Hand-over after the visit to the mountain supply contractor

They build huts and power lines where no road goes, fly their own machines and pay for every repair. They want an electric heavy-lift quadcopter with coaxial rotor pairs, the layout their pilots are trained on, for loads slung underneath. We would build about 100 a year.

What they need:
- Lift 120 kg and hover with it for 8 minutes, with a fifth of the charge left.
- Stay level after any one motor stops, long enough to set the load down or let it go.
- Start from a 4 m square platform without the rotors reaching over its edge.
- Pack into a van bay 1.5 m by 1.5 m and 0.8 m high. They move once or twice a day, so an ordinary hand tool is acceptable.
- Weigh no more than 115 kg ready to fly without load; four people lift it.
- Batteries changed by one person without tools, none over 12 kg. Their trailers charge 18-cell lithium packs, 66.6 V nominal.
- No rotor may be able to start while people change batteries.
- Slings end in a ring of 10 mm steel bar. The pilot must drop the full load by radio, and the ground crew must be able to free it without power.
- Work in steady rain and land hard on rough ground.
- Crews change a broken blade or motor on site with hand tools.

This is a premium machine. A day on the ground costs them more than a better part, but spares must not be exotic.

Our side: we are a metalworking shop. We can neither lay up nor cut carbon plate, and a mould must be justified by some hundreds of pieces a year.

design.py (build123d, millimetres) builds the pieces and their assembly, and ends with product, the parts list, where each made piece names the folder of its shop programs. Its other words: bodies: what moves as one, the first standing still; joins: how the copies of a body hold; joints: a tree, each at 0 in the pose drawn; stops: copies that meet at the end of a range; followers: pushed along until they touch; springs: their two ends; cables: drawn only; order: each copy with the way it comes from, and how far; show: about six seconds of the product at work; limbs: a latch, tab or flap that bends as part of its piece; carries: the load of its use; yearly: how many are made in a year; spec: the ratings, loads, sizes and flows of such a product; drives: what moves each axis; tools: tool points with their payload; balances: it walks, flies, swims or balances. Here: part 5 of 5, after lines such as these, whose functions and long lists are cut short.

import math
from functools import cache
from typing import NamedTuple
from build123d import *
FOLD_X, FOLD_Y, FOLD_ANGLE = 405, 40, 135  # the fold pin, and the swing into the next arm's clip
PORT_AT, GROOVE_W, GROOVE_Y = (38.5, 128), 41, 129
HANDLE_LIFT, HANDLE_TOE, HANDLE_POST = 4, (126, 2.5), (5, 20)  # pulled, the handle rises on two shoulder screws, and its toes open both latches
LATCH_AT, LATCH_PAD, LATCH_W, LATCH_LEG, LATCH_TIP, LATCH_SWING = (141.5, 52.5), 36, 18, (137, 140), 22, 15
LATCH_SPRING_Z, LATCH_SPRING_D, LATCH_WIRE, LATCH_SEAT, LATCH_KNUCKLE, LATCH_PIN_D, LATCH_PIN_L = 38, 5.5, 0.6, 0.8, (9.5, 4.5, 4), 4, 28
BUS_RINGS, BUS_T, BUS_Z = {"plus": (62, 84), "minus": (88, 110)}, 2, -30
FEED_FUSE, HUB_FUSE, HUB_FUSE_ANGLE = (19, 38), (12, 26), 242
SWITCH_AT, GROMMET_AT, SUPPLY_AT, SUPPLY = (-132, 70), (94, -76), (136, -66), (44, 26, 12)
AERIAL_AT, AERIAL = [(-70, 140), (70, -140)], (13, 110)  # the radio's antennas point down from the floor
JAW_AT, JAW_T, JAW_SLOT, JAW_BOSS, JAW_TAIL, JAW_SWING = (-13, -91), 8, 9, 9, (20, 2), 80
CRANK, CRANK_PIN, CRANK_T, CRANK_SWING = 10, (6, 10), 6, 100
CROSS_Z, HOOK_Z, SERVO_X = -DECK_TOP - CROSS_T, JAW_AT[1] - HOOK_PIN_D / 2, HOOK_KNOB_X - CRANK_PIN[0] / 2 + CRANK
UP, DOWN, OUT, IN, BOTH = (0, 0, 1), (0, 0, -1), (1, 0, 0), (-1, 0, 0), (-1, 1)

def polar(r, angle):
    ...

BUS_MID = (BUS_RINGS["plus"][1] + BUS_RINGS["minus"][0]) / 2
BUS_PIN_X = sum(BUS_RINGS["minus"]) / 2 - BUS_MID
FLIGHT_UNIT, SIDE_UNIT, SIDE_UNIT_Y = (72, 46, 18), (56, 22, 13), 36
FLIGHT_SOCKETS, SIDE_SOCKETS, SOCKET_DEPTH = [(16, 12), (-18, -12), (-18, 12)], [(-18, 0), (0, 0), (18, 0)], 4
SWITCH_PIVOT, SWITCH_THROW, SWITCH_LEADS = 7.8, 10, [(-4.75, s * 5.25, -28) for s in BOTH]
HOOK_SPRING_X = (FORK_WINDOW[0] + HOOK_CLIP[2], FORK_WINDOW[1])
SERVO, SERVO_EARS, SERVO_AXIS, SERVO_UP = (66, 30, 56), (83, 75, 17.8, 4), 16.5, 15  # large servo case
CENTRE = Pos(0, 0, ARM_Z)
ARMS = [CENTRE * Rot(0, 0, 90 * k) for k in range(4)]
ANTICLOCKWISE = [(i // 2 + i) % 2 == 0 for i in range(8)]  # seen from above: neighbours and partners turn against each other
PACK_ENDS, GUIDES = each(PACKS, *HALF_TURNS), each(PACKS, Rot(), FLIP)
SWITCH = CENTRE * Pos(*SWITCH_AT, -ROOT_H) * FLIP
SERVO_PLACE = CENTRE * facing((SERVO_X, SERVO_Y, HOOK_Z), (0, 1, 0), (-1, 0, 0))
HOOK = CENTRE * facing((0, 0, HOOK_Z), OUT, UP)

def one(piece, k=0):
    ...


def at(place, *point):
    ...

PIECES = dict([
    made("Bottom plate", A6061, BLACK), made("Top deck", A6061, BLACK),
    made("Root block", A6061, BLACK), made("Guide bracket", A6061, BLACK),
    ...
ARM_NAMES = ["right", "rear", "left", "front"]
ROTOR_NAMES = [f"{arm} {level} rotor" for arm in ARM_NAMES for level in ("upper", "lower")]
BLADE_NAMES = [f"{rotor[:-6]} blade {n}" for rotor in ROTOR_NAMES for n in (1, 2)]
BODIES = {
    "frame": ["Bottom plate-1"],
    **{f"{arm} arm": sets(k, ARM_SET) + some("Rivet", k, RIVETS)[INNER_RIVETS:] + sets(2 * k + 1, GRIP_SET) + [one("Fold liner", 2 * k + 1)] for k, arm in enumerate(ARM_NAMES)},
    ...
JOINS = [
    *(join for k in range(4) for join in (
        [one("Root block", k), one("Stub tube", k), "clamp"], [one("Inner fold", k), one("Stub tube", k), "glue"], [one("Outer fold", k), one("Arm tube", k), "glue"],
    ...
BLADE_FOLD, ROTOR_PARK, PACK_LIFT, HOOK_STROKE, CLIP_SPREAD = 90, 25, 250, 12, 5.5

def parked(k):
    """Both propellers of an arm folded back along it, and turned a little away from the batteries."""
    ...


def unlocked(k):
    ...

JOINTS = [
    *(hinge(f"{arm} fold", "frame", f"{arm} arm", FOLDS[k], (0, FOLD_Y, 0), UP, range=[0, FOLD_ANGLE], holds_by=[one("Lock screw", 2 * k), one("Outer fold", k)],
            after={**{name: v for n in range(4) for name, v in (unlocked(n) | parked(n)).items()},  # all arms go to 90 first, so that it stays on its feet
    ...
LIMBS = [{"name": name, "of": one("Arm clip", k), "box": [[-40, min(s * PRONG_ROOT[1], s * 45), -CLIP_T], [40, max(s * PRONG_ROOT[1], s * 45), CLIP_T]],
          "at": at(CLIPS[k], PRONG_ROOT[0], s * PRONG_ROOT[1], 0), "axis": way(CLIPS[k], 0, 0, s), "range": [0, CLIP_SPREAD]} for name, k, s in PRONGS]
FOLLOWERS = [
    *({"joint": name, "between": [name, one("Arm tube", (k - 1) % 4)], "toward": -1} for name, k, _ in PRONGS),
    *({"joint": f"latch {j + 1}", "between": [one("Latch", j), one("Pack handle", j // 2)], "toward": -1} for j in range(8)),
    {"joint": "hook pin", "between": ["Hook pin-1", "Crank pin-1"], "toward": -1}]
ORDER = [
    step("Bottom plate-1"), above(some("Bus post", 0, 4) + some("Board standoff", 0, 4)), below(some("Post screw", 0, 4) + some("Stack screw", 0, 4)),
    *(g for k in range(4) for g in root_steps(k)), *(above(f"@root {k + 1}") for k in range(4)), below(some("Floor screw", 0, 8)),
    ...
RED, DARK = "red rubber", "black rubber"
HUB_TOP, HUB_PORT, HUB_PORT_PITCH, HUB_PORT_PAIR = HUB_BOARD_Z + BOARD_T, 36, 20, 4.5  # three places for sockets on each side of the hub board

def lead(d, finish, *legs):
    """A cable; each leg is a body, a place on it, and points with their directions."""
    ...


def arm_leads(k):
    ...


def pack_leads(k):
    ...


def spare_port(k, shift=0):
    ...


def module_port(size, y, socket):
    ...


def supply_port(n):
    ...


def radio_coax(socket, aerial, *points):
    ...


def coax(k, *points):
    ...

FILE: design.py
CABLES = [
    *(cable for k in range(4) for cable in arm_leads(k) + pack_leads(k)),
    lead(3.5, DARK, spare_port(0), ("frame", CENTRE, ((58, -32, -6), (2, -1, 0)), ((105, -56, -8), (2, -1, 0))), supply_port(0)),
    lead(3.5, DARK, supply_port(1), ("frame", CENTRE, ((128, -68, 6), (-4, -1, 0)), ((*GROMMET_AT, -22), DOWN), ((*GROMMET_AT, CROSS_Z - 6), DOWN), ((GROMMET_AT[0], GROMMET_AT[1], HOOK_Z + 16), DOWN)),
         ("frame", SERVO_PLACE, ((SERVO_AXIS, 0, SERVO_UP - SERVO[2] + 4), IN))),
    lead(4, DARK, spare_port(1), ("frame", CENTRE, ((HUB_PORT_PITCH, 56, 22), UP), ((HUB_PORT_PITCH, 56, 44), UP), ((HUB_PORT_PITCH, 34, 66), (0, -1, 0)), module_port(FLIGHT_UNIT, 0, FLIGHT_SOCKETS[0]))),
    *(lead(3, DARK, spare_port(2, s * HUB_PORT_PAIR), ("frame", CENTRE, ((-56, 29 - 4 * s, -4), (-2, 1, 0)), ((-120, 63 - 5 * s, 2), (-2, 1, 0))), ("frame", SWITCH, (tab, UP)))
      for s, tab in zip(BOTH, SWITCH_LEADS)),
    *(lead(2.2, colour, ("frame", ARMS[3], ((HUB_PORT, y - HUB_PORT_PITCH, HUB_TOP), UP)), ("frame", CENTRE, ((*polar(r - 16, angle), z + 14), (*polar(1, angle), 0)), ((*polar(r, angle), z), DOWN)))
      for colour, y, r, angle, z in ((RED, -1.5, BUS_MID - BUS_PIN_X, HUB_FUSE_ANGLE, BUS_Z + BUS_T + HUB_FUSE[1]), (DARK, 1.5, BUS_MID + BUS_PIN_X, HUB_FUSE_ANGLE + 8, BUS_Z + BUS_T))),
    radio_coax(SIDE_SOCKETS[1], AERIAL_AT[0], ((0, 46, 56), (0, 1, 0)), ((0, 56, 38), DOWN), ((-14, 74, 24), (-1, 1, 0)), ((-58, 124, 18), (-1, 1, -0.5))),
    radio_coax(SIDE_SOCKETS[2], AERIAL_AT[1], ((32, 18, 62), (1, -2, 0)), ((56, -14, 38), DOWN), ((62, -34, 25), (0, -1, 0)), ((70, -115, 20), (0, -2, -1))),
    *(lead(3, DARK, ("frame", CENTRE, (module_port(SIDE_UNIT, s * SIDE_UNIT_Y, SIDE_SOCKETS[0])[0], UP), ((SIDE_SOCKETS[0][0], s * 24, 62), (0, -s, 0)), module_port(FLIGHT_UNIT, 0, socket)))
      for s, socket in zip(BOTH, FLIGHT_SOCKETS[1:])),
    coax(0, ((56, -6, 38), UP), ((38, -20, 62), (-5, -4, 0)), module_port(SIDE_UNIT, -SIDE_UNIT_Y, SIDE_SOCKETS[2])),
    coax(3, ((0, -56, 38), UP), ((0, -46, 56), (0, 1, 0)), module_port(SIDE_UNIT, -SIDE_UNIT_Y, SIDE_SOCKETS[1]))]

SPIN = {rotor: 720 * (1 if ANTICLOCKWISE[i] != bool(i % 2) else -1) for i, rotor in enumerate(ROTOR_NAMES)}
PARKED = {name: v for k in range(4) for name, v in parked(k).items()}

product = {
    "name": "Coaxial heavy-lift quadcopter",
    "yearly": 100,
    "pieces": PIECES,
    "bodies": BODIES,
    "joins": JOINS,
    "joints": JOINTS,
    "limbs": LIMBS,
    "followers": FOLLOWERS,
    "stops": [
        *({"joint": f"{arm} fold", "at": 0, "between": [one("Outer fold", k), one("Inner fold", k)]} for k, arm in enumerate(ARM_NAMES)),
        *({"joint": f"battery {k + 1}", "at": 0, "between": [one("Pack top plate", k), one("Guide rail", k)]} for k in range(4)),
        *({"joint": f"handle {k + 1}", "at": end, "between": [one("Pack handle", k), stop]} for k in range(4) for end, stop in ((0, one("Pack lid", k)), (HANDLE_LIFT, one("Handle screw", 2 * k)))),
        *({"joint": f"latch {j + 1}", "at": 0, "between": [one("Latch", j), one("Pack handle", j // 2)]} for j in range(8)),
        {"joint": "hook pin", "at": 0, "between": ["Hook clip-1", "Hook fork-1"]},
        {"joint": "jaw", "at": JAW_SWING, "between": ["Hook jaw-1", "Hook fork-1"]}],
    "springs": [
        *({"copy": one("Latch spring", j), "from": [f"battery {j // 2 + 1}", at(place, 0, GROOVE_Y - LATCH_SEAT, LATCH_SPRING_Z)],
           "to": [f"latch {j + 1}", at(place, 0, LATCH_LEG[0] + LATCH_SEAT, LATCH_SPRING_Z)]} for j, place in enumerate(PACK_ENDS)),
        {"copy": "Hook spring-1", "from": ["hook pin", at(HOOK, 0, 0, HOOK_SPRING_X[0])], "to": ["frame", at(HOOK, 0, 0, HOOK_SPRING_X[1])]}],
    "drives": [
        *({"joint": rotor, "by": [one("Stator", i), one("Magnet ring", i)], "rated": 24, "peak": 45, "speed": 2600 * 6} for i, rotor in enumerate(ROTOR_NAMES)),
        {"joint": "release", "by": ["Servo case-1", "Servo crank-1"], "rated": 2, "peak": 6, "speed": 400}],
    "tools": [{"on": "Hook fork-1", "at": at(CENTRE, 0, 0, JAW_AT[1]), "payload_kg": 120}],
    "carries": [{"on": ["Hook jaw-1"], "newtons": 1200}],
    "balances": True,
    "cables": CABLES,
    "order": ORDER,
    "show": [
        {"move": {"arming": 2 * SWITCH_THROW}, "seconds": 0.2},  # switched on
        {"move": SPIN, "seconds": 1.4, "steady": True},  # in flight
        {"move": {**{rotor: 1.5 * turns + PARKED[rotor] for rotor, turns in SPIN.items()}, "release": CRANK_SWING}, "seconds": 0.9, "steady": True},  # the pin is drawn
        {"move": {"jaw": JAW_SWING, "arming": 0}, "seconds": 0.3},  # the load falls free
        {"move": {**{blade: PARKED[blade] for blade in BLADE_NAMES}, "handle 4": HANDLE_LIFT}, "seconds": 0.7},
        {"move": {"battery 4": PACK_LIFT / 2}, "seconds": 0.5},
        {"move": {"battery 4": 0, **{name: v for k in range(4) for name, v in unlocked(k).items()}}, "seconds": 0.5},
        {"move": {f"{arm} fold": FOLD_ANGLE for arm in ARM_NAMES}, "seconds": 1.5},  # folded for transport
        {"move": {"handle 4": 0}, "seconds": 0.2}],
    "spec": {"grams": 111000, "volts": 66.6, "watts": 35000},  # the mass is an estimate, with harness, four batteries and no payload
}
